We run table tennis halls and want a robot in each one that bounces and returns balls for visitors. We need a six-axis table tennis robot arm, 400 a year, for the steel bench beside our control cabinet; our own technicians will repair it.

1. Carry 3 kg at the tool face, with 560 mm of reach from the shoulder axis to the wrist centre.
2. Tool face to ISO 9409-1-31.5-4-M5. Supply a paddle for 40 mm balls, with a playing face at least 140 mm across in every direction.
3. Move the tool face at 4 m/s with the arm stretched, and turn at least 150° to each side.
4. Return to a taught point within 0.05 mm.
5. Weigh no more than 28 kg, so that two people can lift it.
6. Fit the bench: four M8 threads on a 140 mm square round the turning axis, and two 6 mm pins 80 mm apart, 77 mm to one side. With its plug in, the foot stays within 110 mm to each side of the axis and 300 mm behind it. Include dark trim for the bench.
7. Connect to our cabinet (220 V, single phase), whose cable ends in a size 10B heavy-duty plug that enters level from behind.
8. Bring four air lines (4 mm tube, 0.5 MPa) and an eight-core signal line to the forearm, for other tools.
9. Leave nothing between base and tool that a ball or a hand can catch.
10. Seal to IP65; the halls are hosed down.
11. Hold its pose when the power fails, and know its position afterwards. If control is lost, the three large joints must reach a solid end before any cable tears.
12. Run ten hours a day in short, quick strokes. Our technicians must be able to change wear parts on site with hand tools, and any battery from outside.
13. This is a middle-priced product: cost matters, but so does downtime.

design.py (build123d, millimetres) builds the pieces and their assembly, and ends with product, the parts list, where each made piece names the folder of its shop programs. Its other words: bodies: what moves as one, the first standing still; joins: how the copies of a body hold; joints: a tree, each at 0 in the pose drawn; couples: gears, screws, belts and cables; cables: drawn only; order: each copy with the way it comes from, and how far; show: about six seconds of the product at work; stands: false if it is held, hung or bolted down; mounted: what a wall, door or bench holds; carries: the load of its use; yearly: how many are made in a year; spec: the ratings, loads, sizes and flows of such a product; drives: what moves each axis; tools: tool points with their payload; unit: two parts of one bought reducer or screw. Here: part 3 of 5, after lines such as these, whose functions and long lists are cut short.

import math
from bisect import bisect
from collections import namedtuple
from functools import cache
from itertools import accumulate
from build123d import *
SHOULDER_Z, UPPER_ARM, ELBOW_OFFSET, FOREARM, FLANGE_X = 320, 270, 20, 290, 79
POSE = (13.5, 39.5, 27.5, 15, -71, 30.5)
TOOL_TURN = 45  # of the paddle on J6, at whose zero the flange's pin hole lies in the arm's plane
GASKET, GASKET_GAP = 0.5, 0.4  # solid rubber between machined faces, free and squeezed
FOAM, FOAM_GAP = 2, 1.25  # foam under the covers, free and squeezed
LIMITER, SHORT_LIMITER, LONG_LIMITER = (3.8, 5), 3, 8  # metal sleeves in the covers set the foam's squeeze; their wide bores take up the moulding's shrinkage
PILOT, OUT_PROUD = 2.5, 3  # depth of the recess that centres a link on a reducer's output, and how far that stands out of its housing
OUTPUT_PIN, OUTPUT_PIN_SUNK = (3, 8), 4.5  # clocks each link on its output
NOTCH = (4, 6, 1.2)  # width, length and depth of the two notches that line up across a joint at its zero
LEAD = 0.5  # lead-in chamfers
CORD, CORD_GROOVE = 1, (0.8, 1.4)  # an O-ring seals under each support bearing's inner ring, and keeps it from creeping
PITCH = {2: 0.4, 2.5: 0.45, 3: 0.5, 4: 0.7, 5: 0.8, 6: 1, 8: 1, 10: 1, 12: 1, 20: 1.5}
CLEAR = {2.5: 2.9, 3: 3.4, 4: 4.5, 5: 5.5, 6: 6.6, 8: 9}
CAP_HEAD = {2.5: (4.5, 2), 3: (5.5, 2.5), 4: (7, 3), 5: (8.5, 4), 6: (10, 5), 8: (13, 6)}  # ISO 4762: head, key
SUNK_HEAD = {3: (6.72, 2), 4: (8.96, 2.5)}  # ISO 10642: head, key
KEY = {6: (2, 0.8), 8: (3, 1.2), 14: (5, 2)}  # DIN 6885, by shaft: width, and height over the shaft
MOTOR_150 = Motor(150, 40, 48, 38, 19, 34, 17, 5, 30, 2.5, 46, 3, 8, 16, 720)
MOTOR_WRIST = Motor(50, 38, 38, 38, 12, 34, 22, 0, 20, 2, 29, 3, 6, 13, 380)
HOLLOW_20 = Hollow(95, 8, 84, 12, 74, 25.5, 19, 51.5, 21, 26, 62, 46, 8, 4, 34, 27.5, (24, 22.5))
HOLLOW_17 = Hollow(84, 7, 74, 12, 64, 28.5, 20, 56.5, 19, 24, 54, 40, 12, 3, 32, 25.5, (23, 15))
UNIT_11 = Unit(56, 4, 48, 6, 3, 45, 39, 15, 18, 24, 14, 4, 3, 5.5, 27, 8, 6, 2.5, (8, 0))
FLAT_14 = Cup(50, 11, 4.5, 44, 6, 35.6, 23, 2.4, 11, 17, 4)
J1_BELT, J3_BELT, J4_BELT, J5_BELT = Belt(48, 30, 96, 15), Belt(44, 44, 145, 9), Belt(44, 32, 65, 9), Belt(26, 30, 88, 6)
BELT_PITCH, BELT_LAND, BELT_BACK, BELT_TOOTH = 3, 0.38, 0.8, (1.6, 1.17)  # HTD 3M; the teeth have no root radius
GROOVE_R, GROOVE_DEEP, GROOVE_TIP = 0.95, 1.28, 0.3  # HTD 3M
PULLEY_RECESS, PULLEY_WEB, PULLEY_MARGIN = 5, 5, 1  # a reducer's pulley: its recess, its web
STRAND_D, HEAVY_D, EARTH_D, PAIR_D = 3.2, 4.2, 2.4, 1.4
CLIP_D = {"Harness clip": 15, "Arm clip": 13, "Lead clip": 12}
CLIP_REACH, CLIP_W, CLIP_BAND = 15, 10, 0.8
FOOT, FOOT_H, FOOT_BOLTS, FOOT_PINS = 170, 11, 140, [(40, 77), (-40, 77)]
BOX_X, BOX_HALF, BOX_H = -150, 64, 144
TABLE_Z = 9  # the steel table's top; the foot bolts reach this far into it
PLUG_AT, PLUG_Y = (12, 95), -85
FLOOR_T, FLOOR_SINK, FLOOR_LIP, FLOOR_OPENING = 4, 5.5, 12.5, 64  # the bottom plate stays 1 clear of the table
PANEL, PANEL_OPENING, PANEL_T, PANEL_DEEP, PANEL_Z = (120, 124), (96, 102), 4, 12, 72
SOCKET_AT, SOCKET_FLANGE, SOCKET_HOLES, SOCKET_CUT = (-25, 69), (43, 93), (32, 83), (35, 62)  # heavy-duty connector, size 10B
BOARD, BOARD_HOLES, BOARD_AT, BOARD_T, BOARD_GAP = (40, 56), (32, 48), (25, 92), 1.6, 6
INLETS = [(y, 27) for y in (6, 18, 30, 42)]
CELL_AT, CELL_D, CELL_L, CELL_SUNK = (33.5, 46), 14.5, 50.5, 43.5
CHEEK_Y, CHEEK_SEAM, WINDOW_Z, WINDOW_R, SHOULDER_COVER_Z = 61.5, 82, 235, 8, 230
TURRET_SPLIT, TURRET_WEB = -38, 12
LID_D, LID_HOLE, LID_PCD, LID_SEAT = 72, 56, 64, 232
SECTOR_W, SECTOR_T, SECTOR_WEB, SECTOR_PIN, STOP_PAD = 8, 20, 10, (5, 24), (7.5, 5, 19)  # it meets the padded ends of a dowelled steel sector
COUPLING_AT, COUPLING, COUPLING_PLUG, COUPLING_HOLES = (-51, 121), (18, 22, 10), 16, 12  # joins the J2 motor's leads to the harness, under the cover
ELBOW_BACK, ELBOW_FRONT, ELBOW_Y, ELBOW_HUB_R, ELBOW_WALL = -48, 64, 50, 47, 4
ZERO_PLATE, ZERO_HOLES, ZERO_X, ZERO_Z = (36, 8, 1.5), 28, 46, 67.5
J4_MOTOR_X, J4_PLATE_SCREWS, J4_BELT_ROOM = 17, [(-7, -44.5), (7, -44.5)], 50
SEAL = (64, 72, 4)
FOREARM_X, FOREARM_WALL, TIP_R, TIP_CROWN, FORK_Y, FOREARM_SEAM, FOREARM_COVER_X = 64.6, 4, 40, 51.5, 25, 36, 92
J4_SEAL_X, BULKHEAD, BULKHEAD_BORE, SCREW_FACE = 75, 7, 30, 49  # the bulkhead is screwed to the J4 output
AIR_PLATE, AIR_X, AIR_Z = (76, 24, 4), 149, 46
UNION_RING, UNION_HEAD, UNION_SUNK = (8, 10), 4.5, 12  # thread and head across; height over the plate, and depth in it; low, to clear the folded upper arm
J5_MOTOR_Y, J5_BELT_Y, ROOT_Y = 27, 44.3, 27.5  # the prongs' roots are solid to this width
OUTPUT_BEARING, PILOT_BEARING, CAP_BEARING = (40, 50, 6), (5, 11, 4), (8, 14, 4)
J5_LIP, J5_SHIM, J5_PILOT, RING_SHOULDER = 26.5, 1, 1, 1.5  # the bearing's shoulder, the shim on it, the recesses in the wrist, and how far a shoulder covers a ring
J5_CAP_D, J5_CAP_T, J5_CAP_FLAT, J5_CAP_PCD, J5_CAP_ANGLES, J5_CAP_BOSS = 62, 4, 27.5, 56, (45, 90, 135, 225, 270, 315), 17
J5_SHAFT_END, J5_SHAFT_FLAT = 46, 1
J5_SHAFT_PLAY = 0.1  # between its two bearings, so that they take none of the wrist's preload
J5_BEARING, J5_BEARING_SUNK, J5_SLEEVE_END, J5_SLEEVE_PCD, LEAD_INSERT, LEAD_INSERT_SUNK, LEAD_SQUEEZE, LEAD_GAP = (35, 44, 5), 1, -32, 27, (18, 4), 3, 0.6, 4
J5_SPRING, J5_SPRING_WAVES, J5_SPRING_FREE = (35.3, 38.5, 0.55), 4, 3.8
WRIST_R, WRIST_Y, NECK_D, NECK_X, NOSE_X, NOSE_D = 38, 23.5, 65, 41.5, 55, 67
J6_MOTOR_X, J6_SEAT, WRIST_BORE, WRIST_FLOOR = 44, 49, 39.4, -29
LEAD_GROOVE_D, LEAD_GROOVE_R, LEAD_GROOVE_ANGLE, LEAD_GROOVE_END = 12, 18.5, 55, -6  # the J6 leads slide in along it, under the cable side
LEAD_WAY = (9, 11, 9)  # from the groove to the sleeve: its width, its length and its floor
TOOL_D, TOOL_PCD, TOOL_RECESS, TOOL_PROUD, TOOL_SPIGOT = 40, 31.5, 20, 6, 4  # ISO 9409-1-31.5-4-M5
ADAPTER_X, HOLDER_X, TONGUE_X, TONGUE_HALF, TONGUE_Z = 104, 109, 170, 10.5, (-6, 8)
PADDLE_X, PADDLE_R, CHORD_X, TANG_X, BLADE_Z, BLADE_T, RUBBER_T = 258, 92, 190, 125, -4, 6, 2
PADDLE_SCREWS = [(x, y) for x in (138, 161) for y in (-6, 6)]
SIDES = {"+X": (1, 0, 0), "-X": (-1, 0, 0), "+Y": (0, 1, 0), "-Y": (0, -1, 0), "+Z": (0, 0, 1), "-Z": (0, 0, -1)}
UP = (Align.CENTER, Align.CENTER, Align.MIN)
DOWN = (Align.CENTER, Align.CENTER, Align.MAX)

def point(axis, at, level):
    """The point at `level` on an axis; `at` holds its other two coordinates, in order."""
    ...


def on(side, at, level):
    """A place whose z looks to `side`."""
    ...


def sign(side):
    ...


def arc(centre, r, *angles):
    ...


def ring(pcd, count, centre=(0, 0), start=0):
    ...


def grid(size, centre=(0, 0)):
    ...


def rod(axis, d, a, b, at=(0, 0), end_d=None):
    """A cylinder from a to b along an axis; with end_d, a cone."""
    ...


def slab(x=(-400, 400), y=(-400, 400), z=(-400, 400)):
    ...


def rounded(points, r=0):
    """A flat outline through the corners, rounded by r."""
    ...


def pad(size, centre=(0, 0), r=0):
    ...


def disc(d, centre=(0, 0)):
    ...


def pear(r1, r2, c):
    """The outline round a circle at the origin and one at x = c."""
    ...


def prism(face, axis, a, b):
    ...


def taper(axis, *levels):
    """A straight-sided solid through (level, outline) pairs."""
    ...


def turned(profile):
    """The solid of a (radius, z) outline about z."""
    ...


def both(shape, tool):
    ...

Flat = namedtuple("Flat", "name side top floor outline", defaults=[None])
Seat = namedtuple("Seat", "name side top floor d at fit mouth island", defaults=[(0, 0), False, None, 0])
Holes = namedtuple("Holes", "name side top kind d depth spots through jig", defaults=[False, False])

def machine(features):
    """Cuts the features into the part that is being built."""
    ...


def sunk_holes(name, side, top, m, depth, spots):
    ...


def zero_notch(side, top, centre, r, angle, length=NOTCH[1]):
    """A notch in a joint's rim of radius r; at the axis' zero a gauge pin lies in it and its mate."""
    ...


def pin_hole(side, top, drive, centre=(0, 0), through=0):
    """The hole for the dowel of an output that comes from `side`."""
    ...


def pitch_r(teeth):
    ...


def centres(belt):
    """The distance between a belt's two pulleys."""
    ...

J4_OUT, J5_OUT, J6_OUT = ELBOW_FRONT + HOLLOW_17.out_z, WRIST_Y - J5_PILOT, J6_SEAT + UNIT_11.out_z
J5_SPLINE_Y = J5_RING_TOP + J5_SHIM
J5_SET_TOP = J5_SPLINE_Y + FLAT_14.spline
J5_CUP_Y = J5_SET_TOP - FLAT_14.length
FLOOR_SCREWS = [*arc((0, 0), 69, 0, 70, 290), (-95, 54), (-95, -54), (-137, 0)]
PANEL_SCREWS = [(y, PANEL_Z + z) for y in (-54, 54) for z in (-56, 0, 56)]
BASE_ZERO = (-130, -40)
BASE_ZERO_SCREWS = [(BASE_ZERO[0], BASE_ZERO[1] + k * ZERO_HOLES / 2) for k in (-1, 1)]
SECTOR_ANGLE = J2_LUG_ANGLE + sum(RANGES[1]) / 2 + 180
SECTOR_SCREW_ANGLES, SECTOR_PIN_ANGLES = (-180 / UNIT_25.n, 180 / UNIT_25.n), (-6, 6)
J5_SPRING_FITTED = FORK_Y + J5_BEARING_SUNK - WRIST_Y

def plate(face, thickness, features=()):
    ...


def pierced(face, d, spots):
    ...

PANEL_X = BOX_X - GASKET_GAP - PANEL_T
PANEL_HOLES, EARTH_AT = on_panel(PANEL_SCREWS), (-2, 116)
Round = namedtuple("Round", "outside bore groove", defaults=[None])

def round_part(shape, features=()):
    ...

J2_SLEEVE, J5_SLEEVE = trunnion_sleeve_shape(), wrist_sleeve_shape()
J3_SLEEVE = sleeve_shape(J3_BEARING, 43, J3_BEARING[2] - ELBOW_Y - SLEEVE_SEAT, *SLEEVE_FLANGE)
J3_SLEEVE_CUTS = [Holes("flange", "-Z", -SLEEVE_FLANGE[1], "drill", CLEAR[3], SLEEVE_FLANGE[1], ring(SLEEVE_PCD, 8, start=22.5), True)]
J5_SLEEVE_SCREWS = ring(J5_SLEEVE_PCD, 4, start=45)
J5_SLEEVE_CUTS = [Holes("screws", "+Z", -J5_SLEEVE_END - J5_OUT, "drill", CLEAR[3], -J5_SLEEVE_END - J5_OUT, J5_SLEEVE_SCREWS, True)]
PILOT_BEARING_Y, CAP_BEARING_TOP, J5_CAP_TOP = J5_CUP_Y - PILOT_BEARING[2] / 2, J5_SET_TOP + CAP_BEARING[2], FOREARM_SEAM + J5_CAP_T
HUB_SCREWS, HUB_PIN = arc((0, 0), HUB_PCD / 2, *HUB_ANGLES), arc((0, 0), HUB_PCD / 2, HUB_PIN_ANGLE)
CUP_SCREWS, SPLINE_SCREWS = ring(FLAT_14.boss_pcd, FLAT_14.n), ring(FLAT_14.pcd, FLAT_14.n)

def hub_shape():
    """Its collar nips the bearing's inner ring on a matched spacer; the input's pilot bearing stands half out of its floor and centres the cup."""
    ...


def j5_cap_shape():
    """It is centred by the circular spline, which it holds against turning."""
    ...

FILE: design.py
def j5_shaft_shape():
    """r6 in the wave generator's H7 bore, which it drives by a flat; there is a bearing on each side."""
    p, c, w, low, top = PILOT_BEARING[0] / 2, CAP_BEARING[0] / 2, FLAT_14.bore / 2 + 0.015, PILOT_BEARING_Y + PILOT_BEARING[2], J5_SPLINE_Y + FLAT_14.wave
    return Round([(p - 0.3, PILOT_BEARING_Y), (p, PILOT_BEARING_Y + 0.3), (p, low), (p + 0.7, low), (p + 0.7, J5_SPLINE_Y - 0.8), (w + 1, J5_SPLINE_Y - 0.8), (w + 1, J5_SPLINE_Y), (w, J5_SPLINE_Y),
                  (w, top - 0.3), (c + 0.7, J5_SET_TOP - J5_SHAFT_PLAY), (c, J5_SET_TOP - J5_SHAFT_PLAY), (c, J5_SHAFT_END - 0.3), (c - 0.3, J5_SHAFT_END)], None)


J5_HUB, J5_CAP, J5_SHAFT = hub_shape(), j5_cap_shape(), j5_shaft_shape()
J5_SPACER = Round([(OUTPUT_BEARING[0] / 2 + RING_SHOULDER, y) for y in (WRIST_Y, J5_LIP)], [(OUTPUT_BEARING[0] / 2 + 0.05, y) for y in (WRIST_Y, J5_LIP)])
J5_HUB_CUTS = [*sunk_holes("wrist screws", "+Z", J5_CUP_Y, 3, J5_CUP_Y - J5_OUT, HUB_SCREWS), Holes("cup screws", "+Z", J5_CUP_Y, "tap", 3, J5_CUP_Y - J5_OUT, CUP_SCREWS, True),
               Holes("output pin", "+Z", J5_CUP_Y, "ream", OUTPUT_PIN[0], J5_CUP_Y - J5_OUT, HUB_PIN, True)]
J5_CAP_CUTS = [Flat("room for the cover's screw", "+Z", J5_CAP_TOP, FOREARM_SEAM - LEAD, pad((30, 70), (J5_CAP_FLAT + 15, 0))),
               Holes("flange screws", "+Z", J5_CAP_TOP, "drill", CLEAR[3], J5_CAP_T, arc((0, 0), J5_CAP_PCD / 2, *J5_CAP_ANGLES), True, True),
               *sunk_holes("spline screws", "+Z", J5_CAP_TOP, 3, J5_CAP_TOP - J5_SET_TOP, SPLINE_SCREWS)]
J5_SHAFT_CUTS = [Flat("flat for the pulley", "+Z", J5_SHAFT_END, CAP_BEARING_TOP + LEAD, pad((20, 30), (CAP_BEARING[0] / 2 - J5_SHAFT_FLAT + 10, 0))),
                 Flat("flat for the wave generator", "+Z", J5_SET_TOP, J5_SPLINE_Y, pad((20, 30), (FLAT_14.bore / 2 - J5_SHAFT_FLAT + 10, 0))),
                 Holes("end screw", "+Z", J5_SHAFT_END, "tap", 3, 6.5, [(0, 0)])]


def guide_tube_shape(hollow, head, seat, length):
    """Lines a reducer's spinning bore; its head, 0.08 tight, is pressed into the link that the output carries, and its mouth is flared."""
    r, b, h = hollow.bore / 2 - 0.6, hollow.bore / 2 - 1.5, head / 2 + 0.04
    shoulder = [(r, 2), *[(h - LEAD, 2)] * (h - LEAD > r), (h, 2 + LEAD)]
    return Round([(r, -length), *shoulder, (h, seat), (h + 1.5, seat), (h + 1.5, seat + 2)], [(b + 0.4, -length), (b, 1.5 - length), (b, seat - 1), (b + 0.5, seat + 1), (b + 1.5, seat + 2)])


J1_TUBE, J4_TUBE = guide_tube_shape(HOLLOW_20, HOLLOW_20.bore - 1, TURRET_WEB, 59), guide_tube_shape(HOLLOW_17, BULKHEAD_BORE, BULKHEAD, 64)


def pulley_r(teeth):
    return pitch_r(teeth) - BELT_LAND


def grooves(teeth, groove_r=GROOVE_R, deep=GROOVE_DEEP):
    return ring(2 * (pulley_r(teeth) - deep + groove_r), teeth)


def toothed(teeth, groove_r=GROOVE_R, deep=GROOVE_DEEP):
    """The outline of an HTD 3M pulley: round grooves, and lands with rounded tips."""
    r, half = pulley_r(teeth), 180 / teeth
    centre, reach = Vector(grooves(teeth, groove_r, deep)[0]), r - GROOVE_TIP
    tip = Vector(reach, 0).rotate(Axis.Z, math.degrees(math.acos((centre.X ** 2 + reach ** 2 - (groove_r + GROOVE_TIP) ** 2) / (2 * centre.X * reach))))
    flank, land = tip + (centre - tip).normalized() * GROOVE_TIP, tip.normalized() * r
    crest = tip + (flank + land - 2 * tip).normalized() * GROOVE_TIP
    pitch = [*(Vector(p.X, -p.Y) for p in (land, crest, flank)), Vector(r - deep, 0), flank, crest, land, Vector(r, 0).rotate(Axis.Z, half)]
    points = [p.rotate(Axis.Z, 2 * half * k) for k in range(teeth) for p in pitch] + pitch[:1]
    return Face(Wire([Edge.make_three_point_arc(*points[k:k + 3]) for k in range(0, len(points) - 1, 2)]))


def pulley_w(belt):
    return belt.width + PULLEY_MARGIN


def input_pulley_shape(hollow, belt):
    """The blank, with stock for the teeth; it sits on the reducer's input end, which bears on z = 0. A wide one has a skirt round its screws' heads."""
    r, low, b, seat = pulley_r(belt.big) + 0.1, PULLEY_RECESS - pulley_w(belt), hollow.bore / 2, hollow.in_d / 2
    skirt = [(seat + LEAD, low), (seat + LEAD, -PULLEY_WEB)] if low < -PULLEY_WEB else []
    return Round([(r, low), (r, PULLEY_RECESS)], [*skirt, (b, -PULLEY_WEB), (b, 0), (seat, 0), (seat, PULLEY_RECESS - LEAD), (seat + LEAD, PULLEY_RECESS)])


def input_pulley_cuts(hollow):
    return [Holes("screws", "-Z", -PULLEY_WEB, "drill", 3.2, PULLEY_WEB, ring(hollow.in_pcd, 6), True)]


def input_pulley(hollow, belt):
    with BuildPart() as pulley:
        add(round_part(input_pulley_shape(hollow, belt), input_pulley_cuts(hollow)))
        extrude(toothed(belt.big), amount=pulley_w(belt), both=True, mode=Mode.INTERSECT)
    return pulley.part


LID_T, LID_SPIGOT = WINDOW_Z - 0.5 - LID_SEAT, 5
LID = Round([(LID_HOLE / 2 - 0.6, -LID_SPIGOT), (LID_HOLE / 2 - 0.1, LEAD - LID_SPIGOT), (LID_HOLE / 2 - 0.1, 0), (LID_D / 2, 0), (LID_D / 2, LID_T)], None)
LID_CUTS = sunk_holes("screws", "+Z", LID_T, 3, LID_T, ring(LID_PCD, 4, start=45))

J6_PLATE_T = J6_SEAT - J6_MOTOR_X
J6_PLATE = Round([(UNIT_11.od / 2 - LEAD, 0), (UNIT_11.od / 2 - 0.02, LEAD), (UNIT_11.od / 2 - 0.02, J6_PLATE_T)], [(MOTOR_WRIST.pilot_d / 2 + LEAD, 0), (MOTOR_WRIST.pilot_d / 2, LEAD), (MOTOR_WRIST.pilot_d / 2, J6_PLATE_T)])
J6_SCREWS = ring(UNIT_11.pcd, UNIT_11.n, start=30)
J6_PLATE_CUTS = [*sunk_holes("motor", "+Z", J6_PLATE_T, 3, J6_PLATE_T, ring(MOTOR_WRIST.pcd, 4, start=45)), Holes("through screws", "+Z", J6_PLATE_T, "drill", CLEAR[3], J6_PLATE_T, J6_SCREWS, True)]

# The nose and the tool's pieces are drawn along z, from the wrist's centre.
NOSE_END, NOSE_SEAT, NOSE_BACK = FLANGE_X - TOOL_PROUD, 63, J6_SEAT + UNIT_11.flange
NOSE = Round([(UNIT_11.od / 2 - LEAD, NOSE_BACK), (UNIT_11.od / 2 - 0.03, NOSE_BACK + LEAD), (UNIT_11.od / 2 - 0.03, NOSE_X + GASKET_GAP), (NOSE_D / 2, NOSE_X + GASKET_GAP), (NOSE_D / 2, 64.5), (NOSE_D / 2 - 2, 67),
              (29, 67.5), (28.5, NOSE_END - 1), (27.8, NOSE_END)], [(TOOL_D / 2 + 0.2, NOSE_BACK), (TOOL_D / 2 + 0.2, NOSE_END)])
NOSE_CUTS = [Holes("screws", "+Z", NOSE_END, "drill", CLEAR[3], NOSE_END - NOSE_BACK, J6_SCREWS, True), Holes("screw heads", "+Z", NOSE_END, "counterbore", 6, NOSE_END - NOSE_SEAT, J6_SCREWS),
             zero_notch("+Z", NOSE_END - 5, (0, 0), NOSE_D / 2, 270, NOTCH[1] + 2)]

TOOL_SCREWS, TOOL_PIN, FLANGE_FLOOR = ring(TOOL_PCD, 4), arc((0, 0), TOOL_PCD / 2, 135), J6_OUT + 3.5
TOOL_FLANGE = Round([(TOOL_D / 2, J6_OUT - PILOT), (TOOL_D / 2, FLANGE_X - LEAD), (TOOL_D / 2 - LEAD, FLANGE_X)],
                    [(UNIT_11.out_d / 2 + LEAD, J6_OUT - PILOT), (UNIT_11.out_d / 2, J6_OUT - PILOT + LEAD), (UNIT_11.out_d / 2, J6_OUT), (4, J6_OUT), (4, FLANGE_FLOOR),
                     (TOOL_RECESS / 2, FLANGE_FLOOR), (TOOL_RECESS / 2, FLANGE_X - LEAD), (TOOL_RECESS / 2 + LEAD, FLANGE_X)])
TOOL_FLANGE_CUTS = [Holes("tool screws", "+Z", FLANGE_X, "tap", 5, FLANGE_X - J6_OUT + PILOT, TOOL_SCREWS, True), Holes("tool pin", "+Z", FLANGE_X, "ream", 5, 5.5, TOOL_PIN),
                    Holes("J6 output", "+Z", FLANGE_FLOOR, "drill", CLEAR[3], FLANGE_FLOOR - J6_OUT, ring(UNIT_11.out_pcd, UNIT_11.out_n, start=UNIT_11.start), True),
                    pin_hole("+Z", FLANGE_FLOOR, UNIT_11, through=FLANGE_FLOOR - J6_OUT)]
ADAPTER = Round([(TOOL_RECESS / 2 - LEAD, FLANGE_X - TOOL_SPIGOT), (TOOL_RECESS / 2 - 0.02, FLANGE_X - TOOL_SPIGOT + LEAD), (TOOL_RECESS / 2 - 0.02, FLANGE_X), (TOOL_D / 2, FLANGE_X),
                 (TOOL_D / 2, ADAPTER_X - 0.3), (TOOL_D / 2 - 0.3, ADAPTER_X)], [(7, FLANGE_X - TOOL_SPIGOT), (7, ADAPTER_X)])
ADAPTER_CUTS = [Holes("tool screws", "+Z", ADAPTER_X, "drill", CLEAR[5], ADAPTER_X - FLANGE_X, TOOL_SCREWS, True), Holes("tool pins", "+Z", ADAPTER_X, "ream", 5, ADAPTER_X - FLANGE_X, TOOL_PIN, True)]

HOLDER = Round([(TOOL_D / 2 - 0.3, ADAPTER_X), (TOOL_D / 2, ADAPTER_X + 0.3), (TOOL_D / 2, HOLDER_X), (14, HOLDER_X), (14, TONGUE_X)], None)


def holder_cuts():
    beyond = lambda z, swap=False: pad((60, 100), (0, z + 50)) if not swap else pad((100, 60), (z + 50, 0))
    return [Flat("tongue", "+Y", 14, TONGUE_Z[1], beyond(HOLDER_X)), Holes("paddle screws", "+Y", TONGUE_Z[1], "drill", CLEAR[4], 7, [(y, x) for x, y in PADDLE_SCREWS], True),
            Flat("tongue", "-Y", -14, TONGUE_Z[0], beyond(HOLDER_X)), Flat("blade seat", "-Y", TONGUE_Z[0], BLADE_Z + BLADE_T, beyond(TANG_X - 0.3)),
            Flat("flank", "+X", 14, TONGUE_HALF, beyond(HOLDER_X)), Flat("flank", "-X", -14, -TONGUE_HALF, beyond(HOLDER_X)),
            Holes("tool screws", "-Z", ADAPTER_X, "drill", CLEAR[5], HOLDER_X - ADAPTER_X, TOOL_SCREWS, True), Holes("tool pin", "-Z", ADAPTER_X, "ream", 5, HOLDER_X - ADAPTER_X, TOOL_PIN, True)]


# The wrist body is turned about J6 (z), then milled to its barrel about J5 (x).
WRIST_BLANK = Round([(30, -WRIST_R - 1), (45, -18), (45, 3), (34, 21), (NECK_D / 2, NECK_X), (NECK_D / 2, NOSE_X)],
                    [(0, WRIST_FLOOR), (WRIST_BORE / 2, WRIST_FLOOR), (WRIST_BORE / 2, J6_MOTOR_X), (UNIT_11.od / 2, J6_MOTOR_X), (UNIT_11.od / 2, NOSE_X - LEAD), (UNIT_11.od / 2 + LEAD, NOSE_X)])


def wrist_cuts():
    flank = arc((0, 0), WRIST_R, 5)[0]
    with BuildSketch() as barrel:
        with BuildLine():
            ThreePointArc((-flank[0], flank[1]), (0, -WRIST_R), flank)
            Polyline(flank, (NECK_D / 2 + 0.8, NOSE_X + 1), (NECK_D / 2 + 0.8, 100), (-NECK_D / 2 - 0.8, 100), (-NECK_D / 2 - 0.8, NOSE_X + 1), (-flank[0], flank[1]))
        make_face()
    around = (pad((130, 130), (0, 0)) - barrel.sketch.face()).faces()[0]
    cheek = pad((130, 110), (0, NECK_X - 55))
    across = lambda spots: [(-v, u) for u, v in spots]
    wide, long, floor = LEAD_WAY
    return [Flat("drive cheek", "+X", 45, WRIST_Y, cheek), Flat("barrel", "+X", WRIST_Y, -0.5, around), zero_notch("+X", WRIST_Y, (0, 0), WRIST_R, 180),
            Seat("hub pilot", "+X", WRIST_Y, J5_OUT, OUTPUT_BEARING[0] + 0.02, fit=True, mouth=WRIST_Y), Holes("hub", "+X", J5_OUT, "tap", 3, 6.5, across(HUB_SCREWS)),
            Holes("output pin", "+X", J5_OUT, "ream", OUTPUT_PIN[0], 6, across(HUB_PIN), True),
            Flat("cable cheek", "-X", -45, -WRIST_Y, cheek), Flat("barrel", "-X", -WRIST_Y, -0.4, around),
            Seat("sleeve pilot", "-X", -WRIST_Y, -J5_OUT, J5_BEARING[0], fit=True, mouth=-WRIST_Y), Flat("lead way", "-X", -J5_OUT, -floor, Pos(-long, 0) * pear(wide / 2, wide / 2, long)),
            Holes("sleeve", "-X", -J5_OUT, "tap", 3, 6.5, J5_SLEEVE_SCREWS, True),
            Holes("nose screws", "+Z", J6_MOTOR_X, "tap", 3, 7, J6_SCREWS),
            Holes("lead groove", "+Z", J6_MOTOR_X, "gap", LEAD_GROOVE_D, J6_MOTOR_X - LEAD_GROOVE_END, arc((0, 0), LEAD_GROOVE_R, 180 + LEAD_GROOVE_ANGLE))]


def make_j2_sleeve():
    return round_part(J2_SLEEVE)


def make_j3_sleeve():
    return round_part(J3_SLEEVE, J3_SLEEVE_CUTS)


def make_j5_sleeve():
    return round_part(J5_SLEEVE, J5_SLEEVE_CUTS)


def make_j5_hub():
    return round_part(J5_HUB, J5_HUB_CUTS)


def make_j5_spacer():
    return round_part(J5_SPACER)


def make_j5_cap():
    return round_part(J5_CAP, J5_CAP_CUTS)


def make_j5_shaft():
    return round_part(J5_SHAFT, J5_SHAFT_CUTS)


def make_j1_tube():
    return round_part(J1_TUBE)


def make_j4_tube():
    return round_part(J4_TUBE)


def make_pulley_48():
    return input_pulley(HOLLOW_20, J1_BELT)


def make_pulley_44():
    return input_pulley(HOLLOW_17, J3_BELT)


def make_turret_lid():
    return round_part(LID, LID_CUTS)


def make_j6_plate():
    return round_part(J6_PLATE, J6_PLATE_CUTS)


def make_nose():
    return round_part(NOSE, NOSE_CUTS)


def make_tool_flange():
    return round_part(TOOL_FLANGE, TOOL_FLANGE_CUTS)


def make_tool_adapter():
    return round_part(ADAPTER, ADAPTER_CUTS)


def make_paddle_holder():
    return round_part(HOLDER, holder_cuts())


def make_wrist_body():
    return round_part(WRIST_BLANK, wrist_cuts())


ALONG_X = on("+X", (0, 0), 0)


# ================================================================ bought pieces
@cache
def make_cap_screw(m, length):
    head, key = CAP_HEAD[m]
    with BuildPart() as screw:
        add(turned([(0, -length), (0.4 * m, -length), (m / 2, 0.1 * m - length), (m / 2, 0), (head / 2, 0), (head / 2, 0.9 * m), (head / 2 - 0.1 * m, m), (0, m)]))
        with BuildSketch(Plane.XY.offset(m)):
            RegularPolygon(key / 2, 6, major_radius=False)
        extrude(amount=-0.55 * m, mode=Mode.SUBTRACT)
    return screw.part


@cache
def make_sunk_screw(m, length):
    head, key = SUNK_HEAD[m]
    with BuildPart() as screw:
        add(turned([(0, -length), (0.4 * m, -length), (m / 2, 0.1 * m - length), (m / 2, (m - head) / 2), (head / 2, 0), (0, 0)]))
        with BuildSketch():
            RegularPolygon(key / 2, 6, major_radius=False)
        extrude(amount=-0.4 * m, mode=Mode.SUBTRACT)
    return screw.part


def make_pin(d, length):
    return round_part(Round([(d / 2 - 0.4, 0), (d / 2, 0.4), (d / 2, length - 0.4), (d / 2 - 0.4, length)], None))


def make_sealing_cap(d, length):
    r = d / 2
    with BuildPart() as cap:
        add(turned([(r - 1.5, 0), (r - LEAD, 0), (r, 2 * LEAD), (r, length), (0, length), (0, length - 1.5), (r - 1.5, length - 1.5)]))
    return cap.part


def make_tube(bore, d, length):
    return round_part(Round([(d / 2, 0), (d / 2, length)], [(bore / 2, 0), (bore / 2, length)]))


def make_bearing_ring(size, outer):
    # the row of balls, which holds the two rings together, is drawn as a bead on the inner one
    bore, d, width = size
    middle, ball = (bore + d) / 2, (d - bore) / 8
    with BuildPart() as bearing_ring:
        add(make_tube(middle + 0.3, d, width) if outer else make_tube(bore, middle - 0.3, width))
        with Locations((0, 0, width / 2)):
            Torus(middle / 2, ball + 0.05 * outer, mode=Mode.SUBTRACT if outer else Mode.ADD)
    return bearing_ring.part


def o_ring_bore(bearing):
    return round(bearing[0] - 2 * CORD_GROOVE[0], 1)


def make_o_ring(bearing):
    with BuildPart() as o_ring:
        Torus((o_ring_bore(bearing) + CORD) / 2, CORD / 2)
    return o_ring.part


def make_wave_spring():
    bore, d, thick = J5_SPRING
    rise, turns = (J5_SPRING_FITTED - thick) / 2, [math.radians(a) for a in range(0, 360, 5)]
    rims = [Edge.make_spline([(r * math.cos(a), r * math.sin(a), rise * (1 + math.cos(J5_SPRING_WAVES * a))) for a in turns], periodic=True) for r in (bore / 2, d / 2)]
    with BuildPart() as spring:
        extrude(Face.make_surface_from_curves(*rims), amount=thick, dir=(0, 0, 1))
    return spring.part


def make_lip_seal():
    r, big, w = SEAL[0] / 2, SEAL[1] / 2, SEAL[2]
    with BuildPart() as seal:
        add(turned([(big, 0), (big, w), (big - 1, w), (big - 1, 1), (r + 1.4, 1), (r + 1.2, w - 0.6), (r, w - 1), (r, w - 1.8), (r + 0.6, 0)]))
    return seal.part


def motor_length(m):
    return m.stator + m.brake + m.encoder


def outlet(m, part):
    """A motor's keyed plug: its foot's radius, its middle along the axis, and its height, width and length."""
    return {"stator": (m.side / 2, 7 - m.stator, 6, 12, 10), "brake": (m.brake_d / 2, -m.stator - m.brake / 2, 3.5, 6, 6),
            "encoder": (m.encoder_d / 2, 11 - motor_length(m), 6, 10, 9)}[part]


def motor_plug(m, part):
    r, z, high, wide, long = outlet(m, part)
    return [prism(pad((wide, long), (0, z), 1), "X", r - 1, r + high), slab((r + high - 1, r + high + 0.6), (wide / 2 - 3, wide / 2 - 1.5), (z - 2, z + 2))]


def make_motor_stator(m):
    with BuildPart() as stator:
        if m.flange:
            extrude((pad((m.side, m.side)) & disc(m.pcd + 2 * m.screw)).faces()[0], amount=-m.flange)
            waist = pad((m.side, m.side)) & Rot(0, 0, 45) * pad([m.pcd - CAP_HEAD[m.screw][0] - 0.6] * 2)
            extrude(waist.faces()[0], amount=-m.stator)
            add(motor_plug(m, "stator"))
        else:
            Cylinder(m.side / 2, m.stator, align=DOWN)
        Cylinder(m.pilot_d / 2, m.pilot, align=UP)
        with PolarLocations(m.pcd / 2, 4, 45):
            Cylinder((CLEAR[m.screw] if m.flange else m.screw) / 2, m.flange or 6, align=DOWN, mode=Mode.SUBTRACT)
        add([rod("Z", m.shaft_d + 0.4, -8, 5), rod("Z", 0.5 * m.side + 0.8, -7, 2 - m.stator)], mode=Mode.SUBTRACT)
    return stator.part


def key(d, low, high, play=0):
    wide, proud = KEY[d]
    return slab((0, d / 2 + proud + play), (-wide / 2, wide / 2), (low, high))


def make_motor_rotor(m, hold=0):
    """The shaft has a key, and may have a thread of size `hold` in its end."""
    r = m.shaft_d / 2
    with BuildPart() as rotor:
        add(turned([(0, 2.5 - m.stator), (m.side / 4, 2.5 - m.stator), (m.side / 4, -7.5), (r, -7.5), (r, m.shaft - LEAD), (r - LEAD, m.shaft), (0, m.shaft)]))
        add(key(m.shaft_d, m.pilot + 2, m.shaft - LEAD))
        if hold:
            add(rod("Z", hold, m.shaft, m.shaft - hold - 4.5), mode=Mode.SUBTRACT)
    return rotor.part


def make_motor_brake(m):
    r, z = m.brake_d / 2, -m.stator
    with BuildPart() as brake:
        add(turned([(0, z - m.brake), (r - 1.5, z - m.brake), (r, z - m.brake + 1.5), (r, z - 1), (r - 1, z - 1), (r - 1, z), (0, z)]))
        if m.flange:
            add(motor_plug(m, "brake"))
        else:  # the grommet of its flying leads
            add(Rot(0, 0, LEAD_GROOVE_ANGLE) * prism(pad((5, 8), (0, z - m.brake / 2), 1), "X", r - 1, r + 3.6))
    return brake.part


def make_motor_encoder(m):
    r, z = m.encoder_d / 2, -motor_length(m)
    with BuildPart() as encoder:
        add(turned([(0, z), (r - 2.5, z), (r, z + 2.5), (r, z + m.encoder), (0, z + m.encoder)]))
        if m.flange:
            add(motor_plug(m, "encoder"))
    return encoder.part


def make_hollow_housing(h):
    r, b, top = h.body / 2, h.shaft / 2 + 0.45, h.out_z - OUT_PROUD
    outside = [(r - 0.8, -h.depth), (r, 0.8 - h.depth), (r, 0), (h.od / 2, 0), (h.od / 2, h.flange), (r, h.flange), (r, top - 1.5), (r - 0.6, top)]
    return round_part(Round(outside, [(b, -h.depth), (b, 2), (h.out_d / 2 + 0.45, 2), (h.out_d / 2 + 0.45, top)]), [Holes("flange", "+Z", h.flange, "drill", 3.5, h.flange, ring(h.pcd, h.n), True)])


def output_flange(drive, low, bore, m, depth, start=0):
    r, high = drive.out_d / 2, drive.out_z
    with BuildPart() as output:
        add(turned([(bore / 2, low), (r, low), (r, high - 0.3), (r - 0.3, high), (bore / 2, high)]))
        add([rod("Z", m, high, high - depth, at) for at in ring(drive.out_pcd, drive.out_n, start=start)], mode=Mode.SUBTRACT)
        add(rod("Z", OUTPUT_PIN[0], high, high - OUTPUT_PIN_SUNK, *arc((0, 0), *drive.pin)), mode=Mode.SUBTRACT)
    return output.part


def make_hollow_output(h):
    return output_flange(h, 2.3, h.shaft + 0.9, h.out_m, 1.5 * h.out_m + 1.5)


def input_end(h):
    return h.out_z + 1 - h.length


def make_hollow_input(h):
    low = input_end(h)
    with BuildPart() as shaft:
        add(turned([(h.bore / 2, low), (h.in_d / 2, low), (h.in_d / 2, -h.depth - 0.4), (h.shaft / 2, -h.depth - 0.4), (h.shaft / 2, h.out_z + 1), (h.bore / 2, h.out_z + 1)]))
        add([rod("Z", 3, low, low + 5.5, at) for at in ring(h.in_pcd, 6)], mode=Mode.SUBTRACT)
    return shaft.part


def make_unit_housing(u, sunk=0):
    """With `sunk`, it takes the stop sector: its flange has counterbores and two dowel holes."""
    r, w = u.body / 2, u.wave_d / 2 + 0.5
    outside = [(u.od / 2 - LEAD, 0), (u.od / 2, LEAD), (u.od / 2, u.flange), (r, u.flange), (r, u.top - 0.8), (r - 0.8, u.top)]
    bore = [(w, 0), (w, u.wave + 1.2), (u.out_d / 2 + 0.4, u.wave + 1.2), (u.out_d / 2 + 0.4, u.top)]
    holes = Holes("flange", "+Z", u.flange, "drill", CLEAR[u.m], u.flange, ring(u.pcd, u.n), True)
    heads = [holes._replace(kind="counterbore", d=CAP_HEAD[u.m][0] + 0.4, depth=sunk),
             holes._replace(d=SECTOR_PIN[0] + 0.1, spots=arc((0, 0), u.pcd / 2, *(a - SECTOR_ANGLE for a in SECTOR_PIN_ANGLES)))] if sunk else []
    return round_part(Round(outside, bore), [holes, *heads])


def make_unit_output(u):
    return output_flange(u, u.wave + 1.4, u.out_d / 4, u.out_m, u.thread, u.start)


def make_wave_generator(u):
    """Keyed to the motor's shaft; a screw draws its end wall onto the shaft's end."""
    r = u.bore / 2
    with BuildPart() as cam:
        with BuildSketch(Plane.XY.offset(1)):
            Ellipse(u.wave_d / 2, u.wave_d / 2 - 0.6)
            Circle(CLEAR[u.hold] / 2, mode=Mode.SUBTRACT)
        extrude(amount=u.wave)
        with BuildSketch():
            Circle(r)
            Rectangle(r + r / 3.5 + 0.2, r / 1.4, align=(Align.MIN, Align.CENTER))
        extrude(amount=u.wave, mode=Mode.SUBTRACT)
    return cam.part


def make_circular_spline(f=FLAT_14):
    with BuildPart() as spline:
        add(rod("Z", f.od, f.length - f.spline, f.length))
        add([rod("Z", f.cup_d + 0.6, 0, f.length), *[rod("Z", 3, 0, f.length, at) for at in SPLINE_SCREWS]], mode=Mode.SUBTRACT)
    return spline.part


def make_flexspline(f=FLAT_14):
    r, b, top = f.cup_d / 2, f.boss_d / 2, f.length - 0.4
    return round_part(Round([(b, 0), (b, 1), (r, 1), (r, top)], [(f.bore / 2, 0), (f.bore / 2, f.boss), (b, f.boss), (b, 1.5), (r - LEAD, 1.5), (r - LEAD, top)]),
                      [Holes("boss", "+Z", f.boss, "drill", CLEAR[3], f.boss, CUP_SCREWS, True)])


def make_flat_generator(f=FLAT_14):
    with BuildPart() as cam:
        with BuildSketch(Plane.XY.offset(f.length - f.spline)):
            Ellipse(f.cup_d / 2 - 0.7, f.cup_d / 2 - 1.1)
            Circle(f.bore / 2, mode=Mode.SUBTRACT)
            with Locations((f.bore / 2, 0)):
                Rectangle(2 * J5_SHAFT_FLAT, f.bore)
        extrude(amount=f.wave)
    return cam.part


def make_lead_insert():
    return plate(pierced(disc(LEAD_INSERT[0]), STRAND_D, ring(LEAD_GAP, 2)), LEAD_INSERT[1])


# Bought pulleys: z = 0 is the middle of the belt. Two set screws hold one, in its hub or sunk under its teeth; a closed one is screwed to its shaft's end, at z = `end`.
# They are keyed, but for the one that is hollow up to z = `recess`, round the J5 cap's boss: that sits on a flat.
Pulley = namedtuple("Pulley", "teeth bore face rim hub screw end recess", defaults=[None, None])
END_SCREW, HUB_WALL, SET_SCREW_ANGLES = 3, 6, (0, 90)
PULLEYS = {"J1": Pulley(J1_BELT.small, 14, 16.3, 1.2, 0, 3), "J3": Pulley(J3_BELT.small, 14, 10.3, 1.2, 7.5, 4), "J5": Pulley(J5_BELT.small, 8, 7, 0.8, 5.5, 3),
           "J4": Pulley(J4_BELT.small, 8, 10.3, 1.2, 0, END_SCREW, J4_MOTOR_X + MOTOR_150.shaft - ELBOW_FRONT - input_end(HOLLOW_17)),
           "J5 input": Pulley(J5_BELT.big, CAP_BEARING[0], 8, 0, 0, END_SCREW, J5_SHAFT_END - J5_BELT_Y, CAP_BEARING_TOP + 2 * LEAD - J5_BELT_Y)}


def set_screw_z(p):
    return -p.face / 2 - p.rim - p.hub / 2 if p.hub else 0


def set_screw_l(p):
    return 4 if p.hub else 3


def make_timing_pulley(p):
    r, half = pulley_r(p.teeth), p.face / 2
    with BuildPart() as pulley:
        extrude(toothed(p.teeth), amount=half, both=True)
        if p.rim:
            add([rod("Z", 2 * r + 3, s * half, s * (half + p.rim)) for s in (1, -1)])
        if p.hub:
            add(rod("Z", p.bore + 2 * HUB_WALL, -half - p.rim, -half - p.rim - p.hub))
        if p.end:
            machine(sunk_holes("end screw", "+Z", half + p.rim, p.screw, 3, [(0, 0)]))
        else:
            add([Rot(0, 0, a) * rod("X", p.screw, 0, r + 1, (0, set_screw_z(p))) for a in SET_SCREW_ANGLES], mode=Mode.SUBTRACT)
        bore = rod("Z", p.bore, -30, p.end or 30)
        if p.recess:
            add([both(bore, slab(x=(-r, p.bore / 2 - J5_SHAFT_FLAT))), rod("Z", J5_CAP_BOSS + 1, -30, p.recess)], mode=Mode.SUBTRACT)
        else:
            add([bore, key(p.bore, -30, p.end or 30, 0.2)], mode=Mode.SUBTRACT)
    return pulley.part


def make_set_screw(p):
    """Its point is at the origin."""
    with BuildPart() as screw:
        Cylinder(p.screw / 2, set_screw_l(p), align=UP)
        with BuildSketch(Plane.XY.offset(set_screw_l(p))):
            RegularPolygon(p.screw / 4, 6, major_radius=False)
        extrude(amount=-2, mode=Mode.SUBTRACT)
    return screw.part


def belt_lean(b):
    return math.asin((pitch_r(b.big) - pitch_r(b.small)) / centres(b))


def belt_point(b, s, h):
    """The point s along the loop from the top of the big pulley, h outside the pitch line."""
    r1, r2, c, a = pitch_r(b.big), pitch_r(b.small), centres(b), belt_lean(b)
    run, wrap = c * math.cos(a), r2 * (math.pi - 2 * a)
    if s < run:
        return (r1 + h) * math.sin(a) + s * math.cos(a), (r1 + h) * math.cos(a) - s * math.sin(a)
    if s < run + wrap:
        t = math.pi / 2 - a - (s - run) / r2
        return c + (r2 + h) * math.cos(t), (r2 + h) * math.sin(t)
    if (s := s - run - wrap) < run:
        return c + (r2 + h) * math.sin(a) - s * math.cos(a), -(r2 + h) * math.cos(a) - s * math.sin(a)
    t = a - math.pi / 2 - (s - run) / r1
    return (r1 + h) * math.cos(t), (r1 + h) * math.sin(t)


def belt_phases(b):
    """The turns at which the big and the small pulley take the belt's teeth."""
    top, run = math.pi / 2 - belt_lean(b), centres(b) * math.cos(belt_lean(b))
    return math.degrees(top + BELT_PITCH / 2 / pitch_r(b.big)), math.degrees(top + (run % BELT_PITCH - BELT_PITCH / 2) / pitch_r(b.small))


def make_belt(b):
    back, (wide, high) = pear(pitch_r(b.big) + BELT_BACK, pitch_r(b.small) + BELT_BACK, centres(b)), BELT_TOOTH
    teeth = [[belt_point(b, (k + 0.5) * BELT_PITCH + u, -BELT_LAND - h) for u, h in ((-wide / 2, 0), (0, high), (wide / 2, 0))] for k in range(b.teeth)]
    inside = Wire([edge for tooth, after in zip(teeth, teeth[1:] + teeth[:1]) for edge in (Edge.make_three_point_arc(*tooth), Edge.make_line(tooth[2], after[0]))])
    with BuildPart() as belt:
        extrude(Pos(0, 0, -b.width / 2) * Face(back.outer_wire(), [inside]), amount=b.width, dir=(0, 0, 1))
    return belt.part


CLIP_TAB = 2 * CLIP_BAND
TAG_L, TAG_T = 12, 0.8


def clip_centre(name):
    return CLIP_REACH, CLIP_D[name] / 2 + CLIP_BAND

def make_p_clip(name):
    """The screw stands at the origin, the loop lies along y."""
    bore, half = CLIP_D[name], CLIP_W / 2
    with BuildPart() as clip:
        add(rod("Y", bore + 2 * CLIP_BAND, -half, half, clip_centre(name)))
        add([slab((0, CLIP_REACH), (-half, half), (0, CLIP_TAB)), rod("Z", CLIP_W - 0.1, 0, CLIP_TAB)])
        add([rod("Y", bore, -CLIP_W, CLIP_W, clip_centre(name)), rod("Z", CLEAR[4], -1, 3)], mode=Mode.SUBTRACT)
    return clip.part


def make_coupling_socket():
    return plate(pierced(pad(COUPLING[:2], r=1), CLEAR[3], ring(COUPLING_HOLES, 2, start=90)), COUPLING[2])


def make_coupling_plug():
    """Its latch lies on top."""
    wide, long, high = COUPLING
    with BuildPart() as plug:
        add([slab((1 - wide / 2, wide / 2 - 1), (long / 2, long / 2 + COUPLING_PLUG), (0.5, high - 0.5)), slab((-2, 2), (long / 2, long / 2 + 10), (high - 0.5, high + 2))])
    return plug.part


def hexagon(across, low, high):
    return prism(rounded(ring(across / math.cos(math.pi / 6), 6, start=30)), "Z", low, high)


def make_air_union():
    """The push-in collet lies inside the thread."""
    m, head = UNION_RING
    with BuildPart() as union:
        add(hexagon(9, 0, 2.5) & rod("Z", head, 0, 2.5))
        add([rod("Z", 6.4, 2.5, UNION_HEAD - 1), rod("Z", 8, UNION_HEAD - 1, UNION_HEAD), rod("Z", m, 0, 4 - UNION_SUNK), rod("Z", 2.5, 4 - UNION_SUNK, -UNION_SUNK)])
        add([rod("Z", 4, 5.5 - UNION_SUNK, UNION_HEAD), rod("Z", 1.6, -UNION_SUNK, 0)], mode=Mode.SUBTRACT)
    return union.part


def make_signal_socket():
    # its knurled cap is flat, to clear the folded upper arm
    with BuildPart() as socket:
        add(hexagon(16, 0, 2.5))
        add([rod("Z", 12, -8, 3.5), turned([(0, 3.5), (7.2, 3.5), (7.2, 8.2), (6.4, 9), (0, 9)])])
        add([rod("Z", 0.9, 4.5, 10, at) for at in ring(14.6, 30)], mode=Mode.SUBTRACT)
    return socket.part


def make_screw_plug(m, length, head_d, head, key):
    with BuildPart() as plug:
        add(turned([(0, -length), (m / 2 - 1, -length), (m / 2, 1 - length), (m / 2, 0), (head_d / 2, 0), (head_d / 2, head - 0.5), (head_d / 2 - 0.5, head), (0, head)]))
        add(hexagon(key, head - 0.75 * key, head + 1), mode=Mode.SUBTRACT)
    return plug.part


def make_cell_holder():
    end = -CELL_SUNK - 2.5
    with BuildPart() as holder:
        add(turned([(0, end), (9.2, end), (9.2, -PANEL_DEEP), (10, -PANEL_DEEP), (10, 0), (12.5, 0), (12.5, 3), (10, 3), (10, 10), (0, 10)]))
        add(rod("Z", CELL_D + 0.5, -CELL_SUNK, 11), mode=Mode.SUBTRACT)
    return holder.part


def make_cell_cap():
    """Its sprung contact presses on the cell."""
    with BuildPart() as cap:
        add(turned([(10, 3), (12.5, 3), (12.5, 13), (11.5, 14), (0, 14), (0, CELL_L - CELL_SUNK), (3, CELL_L - CELL_SUNK), (3, 11), (10, 11)]))
        add([rod("Z", 2, 4, 15, at) for at in ring(26, 12)], mode=Mode.SUBTRACT)
    return cap.part


def make_standoff():
    with BuildPart() as standoff:
        add([hexagon(5.5, 0, BOARD_GAP), rod("Z", 3, -6, 0)])
        add(rod("Z", 3, 1, BOARD_GAP), mode=Mode.SUBTRACT)
    return standoff.part


def make_earth_tag():
    return plate(pierced(disc(8) + pad((4, TAG_L), (0, -TAG_L / 2)), 4.3, [(0, 0)]), TAG_T)


def make_harness_socket():
    with BuildPart() as socket:
        extrude(pierced(pad(SOCKET_FLANGE, r=4), CLEAR[4], grid(SOCKET_HOLES)), amount=4, dir=(0, 0, 1))
        add([prism(pad((43, 73), r=5), "Z", 4, 27), prism(pad((34, 58), r=2), "Z", -10, 0)])
        for s in (1, -1):  # the locking lever's arms and rivets
            add(prism(rounded([(-20, 12), (-8, 8), (8, 8), (8, 26.5), (-20, 26.5)], 3), "X", s * 21.5, s * 23.5))
            add([rod("X", 7, s * 23.5, s * 25, at) for at in ((0, 15), (-13, 20))])
    return socket.part


def make_harness_plug():
    with BuildPart() as plug:
        add(taper("Z", (27, pad((43, 73), r=5)), (52, pad((43, 70), r=8)), (72, pad((42, 50), r=16))))
        add([hexagon(38, 72, 79), turned([(0, 79), (17, 79), (17, 84), (20, 84), (20, 103), (16, 112), (0, 112)])])
        add(rod("Z", 20, 106, 113), mode=Mode.SUBTRACT)
    return plug.part


# ================================================================ where every copy sits
def link_frames(q):
    base = Pos(0, 0, TABLE_Z)
    turret = base * Rot(0, 0, q[0])
    arm = turret * Pos(0, 0, SHOULDER_Z) * Rot(0, q[1], 0)
    elbow = arm * Pos(0, 0, UPPER_ARM) * Rot(0, q[2], 0)
    forearm = elbow * Pos(0, 0, ELBOW_OFFSET) * Rot(q[3], 0, 0)
    wrist = forearm * Pos(FOREARM, 0, 0) * Rot(0, q[4], 0)
    return {"base": base, "turret": turret, "upper arm": arm, "elbow": elbow, "forearm": forearm, "wrist": wrist, "flange": wrist * Rot(q[5] - TOOL_TURN, 0, 0)}


FRAME = link_frames(POSE)
PIECES, PLACES, SCREWS, RINGS, MOTORS, LIMITERS, CLIPS, TAGS = {}, {}, {}, {}, {}, {}, {}, []
PLUGS_FACE = {"J1": "+X", "J2": "-X", "J3": "-Z", "J4": "+Z", "J5": "-X", "J6": "-Y"}
YELLOW, BLACK = "#f4b008 paint", "#17181b paint"
HIGH_TENSILE = "black steel"  # the reducers' screws are of class 12.9, the others A2-70


def put(name, entry, link, *places, body=None):
    """Lists a piece and its copies; places are in the link's frame."""
    PIECES.setdefault(name, entry)
    PLACES.setdefault(name, []).extend((body or link, FRAME[link] * place) for place in places or [Location()])


def made(name, material, finish, link, *places, body=None):
    put(name, {"folder": name.lower().replace(" ", "_"), "material": material, "finish": finish}, link, *places, body=body)


def gasket(name, link, *places, material="rubber NBR"):
    made(name, material, "black rubber", link, *places)


def bought(what, material, finish, grams, threads=(), **more):
    return {"bought": what, "material": material, "finish": finish, "grams": round(grams, 1), **({"threads": list(threads)} if threads else {}), **more}


def thread(d, start, end, male=False):
    return {"male": male, "d": d, "pitch": PITCH[d], "from": list(start), "to": list(end)}


def tapped(d, spots, start, end):
    return [thread(d, (*at, start), (*at, end)) for at in spots]


def screws(name, m, length, link, side, level, spots, within=Location(), sunk=False, body=None, finish="stainless steel"):
    SCREWS[name] = (make_sunk_screw if sunk else make_cap_screw, m, length)
    put(name, {"bought": f"{'ISO10642' if sunk else 'ISO4762'} M{m}x{length}", "finish": finish}, link, *[within * on(side, at, level) for at in spots], body=body)


def cover_screws(name, link, side, seat, spots, long=False):
    """Each is drawn down on its limiter, and that on the casting."""
    limiter, length = ("Long limiter", LONG_LIMITER) if long else ("Short limiter", SHORT_LIMITER)
    put(limiter, bought("knurled compression limiter {} x {} x {}, brass".format(*LIMITER, length), "brass", "brass", 0.067 * length), link,
        *[on(side, at, seat - sign(side) * length) for at in spots])
    LIMITERS.setdefault(name, []).extend(f"{limiter}-{len(PLACES[limiter]) - k}" for k in range(len(spots)))
    screws(name, 3, 14 if long else 8, link, side, seat, spots)


def seal_ring(name, size, link, *places):
    """A flat ring under a fitting's collar; gives the fittings' places, on top of it."""
    RINGS[name] = size
    put(name, bought(f"flat sealing ring {size[0]} x {size[1]} x {GASKET}, NBR", "rubber NBR", "black rubber", 0.1), link, *[place * Pos(0, 0, GASKET_GAP - MID) for place in places])
    return [place * Pos(0, 0, GASKET_GAP) for place in places]


def screw_plug(name, size, grams, link, place):
    m, length, head_d, _, key = size
    put(name, bought(f"screw plug DIN908 M{m}x{PITCH[m]}, steel, hexagon socket {key}", "steel", "zinc steel", grams, [thread(m, (0, 0, 0), (0, 0, -length), True)]),
        link, *seal_ring(f"Sealing ring {m}", (m, head_d), link, place))


def earth(link, side, at, level, turn=0):
    """A tag on bare metal, with a screw of its own."""
    TAGS.append((link, on(side, at, level) * Rot(0, 0, turn)))
    put("Earth tag", EARTH_TAG, *TAGS[-1])
    screws("Earth screw", 4, 6, link, side, level + sign(side) * TAG_T, [at])


def clip(key, name, link, side, at, level, turn=0, screw=("Clip screw", 4, 8)):
    """A rubber-lined P-clip and its screw; its loop's middle is kept for the harness."""
    place = on(side, at, level) * Rot(0, 0, turn)
    put(name, bought(f"P-clip {CLIP_D[name]}, rubber lined", "steel", "zinc steel", 0.4 * CLIP_D[name]), link, place)
    screws(*screw, link, side, level + sign(side) * CLIP_TAB, [at])
    CLIPS[key] = (link, (place * Pos(point("Y", clip_centre(name), 0))).position)


def generator_screw(axis, u, length, link, place):
    screws(f"{axis} generator screw", u.hold, length, link, "+Z", u.wave + 1, [(0, 0)], place, body=f"{axis} rotor", finish=HIGH_TENSILE)


def motor(axis, m, link, place, turn=0, hold=0):
    what = f"AC servo motor {m.watts} W, 220 V, {m.side} mm frame, with 24 V spring brake and 17-bit multi-turn absolute encoder"
    holes = [] if m.flange else tapped(m.screw, ring(m.pcd, 4, start=45), 0, -6)
    case = Plane(place.position, x_dir=SIDES[PLUGS_FACE[axis]], z_dir=place.z_axis.direction).location
    MOTORS[axis] = (m, link, case)
    put(f"{axis} motor stator", bought(what, "electrical steel", "dark grey paint", 0.52 * m.grams, holes), link, case)
    put(f"{axis} motor brake", bought(what, "steel", "zinc steel", 0.25 * m.grams), link, case)
    put(f"{axis} motor encoder", bought(what, "PBT", "black plastic", 0.05 * m.grams), link, case)
    shaft_end = tapped(hold, [(0, 0)], m.shaft, m.shaft - hold - 4.5) if hold else []
    put(f"{axis} motor rotor", bought(what, "steel", "bright steel", 0.18 * m.grams, shaft_end), link, place * Rot(0, 0, turn), body=f"{axis} rotor")


def reducer(axis, drive, what, grams, link, carried, place, output_place, input_place, input_body, output_threads, input_threads=()):
    housing, output, generator = (share * grams for share in (0.7, 0.21, 0.09))
    put(f"{axis} reducer housing", bought(what, "alloy steel", "grey steel", housing), link, place)
    put(f"{axis} reducer output", bought(what, "bearing steel", "bright steel", output, output_threads), carried, output_place)
    put(f"{axis} wave generator", bought(what, "alloy steel", "bright steel", generator, input_threads), link, input_place, body=input_body)
    put("Output pin", {"bought": "ISO2338 {}x{}".format(*OUTPUT_PIN)}, carried, output_place * on("+Z", *arc((0, 0), *drive.pin), drive.out_z - OUTPUT_PIN_SUNK))


def timing_pulley(name, p, link, place, body):
    what = f"timing pulley HTD 3M, {p.teeth} teeth, bore {p.bore} with " + ("a flat, recessed, " if p.recess else "keyway DIN 6885, ") + ("closed end" if p.end else "two set screws")
    z, r = set_screw_z(p), p.bore / 2
    holes = [thread(p.screw, *[(*arc((0, 0), reach, a)[0], z) for reach in (r, r + HUB_WALL)]) for a in SET_SCREW_ANGLES if not p.end]
    put(name, bought(what, "aluminium 6061", "aluminium", 0.024 * p.teeth ** 2, holes), link, place, body=body)
    if not p.end:  # one bears on the key, the other on the shaft
        put(f"{name} set screw", bought(what, "steel 45H", "black steel", 0.005 * p.screw ** 2 * set_screw_l(p), [thread(p.screw, (0, 0, 0), (0, 0, set_screw_l(p)), True)]), link,
            *[place * Rot(0, 0, a) * on("+X", (0, z), r + (0 if a else KEY[p.bore][1])) for a in SET_SCREW_ANGLES], body=body)
    else:
        screws("Shaft end screw", p.screw, 8, link, "+Z", p.face / 2 + p.rim, [(0, 0)], place, sunk=True, body=body)


def belt_stage(axis, b, m, link, side, at, motor_at, motor_level, level):
    """Motor, pulley and belt; gives the place of the big pulley's middle."""
    seen = (on(side, at, level).inverse() * Pos(point(side, motor_at, level))).position
    lie, (big, small) = math.degrees(math.atan2(seen.Y, seen.X)), belt_phases(b)
    motor(axis, m, link, on(side, motor_at, motor_level), lie + small, END_SCREW if PULLEYS[axis].end else 0)
    timing_pulley(f"{axis} motor pulley", PULLEYS[axis], link, on(side, motor_at, level) * Rot(0, 0, lie + small), f"{axis} rotor")
    what = f"timing belt round-tooth 3 mm, {b.width} wide, endless, {b.teeth * BELT_PITCH} long, {b.teeth} teeth"
    put(f"{axis} belt", bought(what, "rubber", "black rubber", 0.0065 * b.teeth * b.width, flexible=True), link, on(side, at, level) * Rot(0, 0, lie))
    return on(side, at, level) * Rot(0, 0, lie + big)


def hollow_drive(axis, h, what, grams, link, carried, side, at, seat, output_place, wheel):
    """A hollow unit with its flange screws, and the pulley that is screwed to its input."""
    wheel = wheel if (wheel.z_axis.direction - Vector(SIDES[side])).length < 0.1 else wheel * Rot(180, 0, 0)
    reducer(axis, h, what, grams, link, carried, on(side, at, seat), output_place, wheel * Pos(0, 0, -input_end(h)), f"{axis} input",
            tapped(h.out_m, ring(h.out_pcd, h.out_n), h.out_z, h.out_z - 1.5 * h.out_m - 1.5), tapped(3, ring(h.in_pcd, 6), input_end(h), input_end(h) + 5.5))
    screws(f"{axis} flange screw", 3, 16 if h.flange > 7 else 14, link, side, seat + sign(side) * h.flange, ring(h.pcd, h.n, at), finish=HIGH_TENSILE)
    made("Pulley 48" if h is HOLLOW_20 else "Pulley 44", "aluminium 6061-T6", "aluminium", link, wheel, body=f"{axis} input")
    screws(f"{axis} pulley screw", 3, 10, link, "-Z", -PULLEY_WEB, ring(h.in_pcd, 6), wheel, body=f"{axis} input")


def bearing(axis, size, grams, outer_link, outer_place, inner_link, inner_place, body=None):
    what = f"{'thin section' if size[0] > 10 else 'miniature'} ball bearing {size[0]} x {size[1]} x {size[2]}, stainless, sealed 2RS, clearance C3"
    put(f"{axis} bearing outer ring", bought(what, "bearing steel", "bright steel", 0.55 * grams), outer_link, outer_place)
    put(f"{axis} bearing inner ring", bought(what, "bearing steel", "bright steel", 0.45 * grams), inner_link, inner_place, body=body)


def sleeve(axis, size, shape, link, place):
    made(f"{axis} sleeve", "steel C45", "blackened steel", link, place)
    put(f"{axis} O-ring", {"bought": f"ORING {o_ring_bore(size)}x{CORD}"}, link, place * Pos(0, 0, shape.groove[1]))


CAST, ALU, STEEL, COVER, ACETAL = "aluminium A356", "aluminium 6061-T6", "mild steel S235", "PBT-GF30", "acetal (POM)"
EARTH_TAG = bought("ring terminal M4 with toothed locking eye, 1.5 to 4 mm2", "copper", "tin", 0.5)
SERVICE_PLUG, GREASE_PLUG = (20, 14, 25, 4, 10), (10, 8, 14, 3, 5)  # thread, its length, collar, its height, key
UNION = bought("sunk bulkhead air union M8x1, push-in for 4 mm tube, barb for 3.2 mm tube", "brass", "black steel", 4, [thread(UNION_RING[0], (0, 0, 0), (0, 0, 4 - UNION_SUNK), True)])
LIP_SEAL = bought(f"shaft seal {SEAL[0]} x {SEAL[1]} x {SEAL[2]}, NBR", "rubber NBR", "black rubber", 6)
FLIP = Rot(180, 0, 0)
MID, FOAM_MID = (GASKET + GASKET_GAP) / 2, (FOAM + FOAM_GAP) / 2  # a gasket is squeezed evenly from both sides
SOCKET_X, AIR_TOP, LID_Z = PANEL_X - GASKET_GAP, AIR_Z + GASKET_GAP + AIR_PLATE[2], LID_SEAT + GASKET_GAP

# ---- base
made("Base", CAST, BLACK, "base")
gasket("Bottom gasket", "base", Pos(0, 0, FLOOR_SINK - MID))
made("Bottom plate", STEEL, "zinc steel", "base", Pos(0, 0, FLOOR_SINK - GASKET_GAP - FLOOR_T))
screws("Bottom screw", 4, 10, "base", "-Z", FLOOR_SINK - GASKET_GAP - FLOOR_T, FLOOR_SCREWS, sunk=True)
screws("Foot bolt", 8, FOOT_H + TABLE_Z, "base", "+Z", FOOT_H, grid((FOOT_BOLTS, FOOT_BOLTS)))
made("Front trim", STEEL, "#26282d paint", "base")
made("Middle trim", STEEL, "#26282d paint", "base")
made("Rear trim", STEEL, "#26282d paint", "base")
screw_plug("Service plug", SERVICE_PLUG, 42, "base", on("-Y", PLUG_AT, PLUG_Y))
made("Zero plate", "stainless steel 304", "stainless steel", "base", Pos(*BASE_ZERO, BOX_H + 1) * Rot(0, 0, 90))
screws("Zero plate screw", 2.5, 5, "base", "+Z", BOX_H + 1 + ZERO_PLATE[2], BASE_ZERO_SCREWS)
made("Connector plate", ALU, BLACK, "base", on("+X", (0, PANEL_Z), PANEL_X))
gasket("Panel gasket", "base", on("+X", (0, PANEL_Z), BOX_X - MID))
screws("Connector plate screw", 4, 10, "base", "-X", PANEL_X, PANEL_SCREWS)
CONNECTOR = "heavy-duty connector set 10B, modular: 2 x 12 contacts 250 V 10 A, 36 signal contacts and earth, with locking lever"
gasket("Socket gasket", "base", on("+X", SOCKET_AT, PANEL_X - MID))
put("Harness socket", bought(CONNECTOR, "aluminium", "grey steel", 170), "base", on("-X", SOCKET_AT, SOCKET_X))
put("Harness plug", bought(CONNECTOR, "aluminium", "grey steel", 260), "base", on("-X", SOCKET_AT, SOCKET_X))
screws("Socket screw", 4, 10, "base", "-X", SOCKET_X - 4, grid(SOCKET_HOLES, SOCKET_AT))
put("Air union", UNION, "base", *seal_ring("Sealing ring 8", UNION_RING, "base", *[on("-X", at, PANEL_X) for at in INLETS]))
INSIDE = PANEL_X + PANEL_DEEP
put("Standoff", bought("hexagon standoff M3 x 6, male and female", "brass", "brass", 1.2, [thread(3, (0, 0, 0), (0, 0, -6), True), thread(3, (0, 0, BOARD_GAP), (0, 0, 1))]),
    "base", *[on("+X", at, INSIDE) for at in grid(BOARD_HOLES, BOARD_AT)])
made("Battery board", "FR4", "green", "base", on("+X", BOARD_AT, INSIDE + BOARD_GAP))
screws("Board screw", 3, 6, "base", "+X", INSIDE + BOARD_GAP + BOARD_T, grid(BOARD_HOLES, BOARD_AT))
CELL_HOLDER = "panel battery holder for one AA cell, M20x1.5, IP67, with screw cap, O-ring, lead and plug"
holder, = seal_ring("Sealing ring 20", (20, 25), "base", on("-X", CELL_AT, PANEL_X))
put("Cell holder", bought(CELL_HOLDER, "PA6", "black plastic", 12, [thread(20, (0, 0, 0), (0, 0, -PANEL_DEEP), True), thread(20, (0, 0, 3), (0, 0, 10), True)]), "base", holder)
put("Backup cell", bought("lithium thionyl chloride primary cell ER14505, 3.6 V", "steel", "#5b3fa0 plastic", 19), "base", holder * Pos(0, 0, -CELL_SUNK))
put("Cell cap", bought(CELL_HOLDER, "PA6", "black plastic", 4, [thread(20, (0, 0, 3), (0, 0, 10))]), "base", holder)
earth("base", "+X", EARTH_AT, INSIDE)
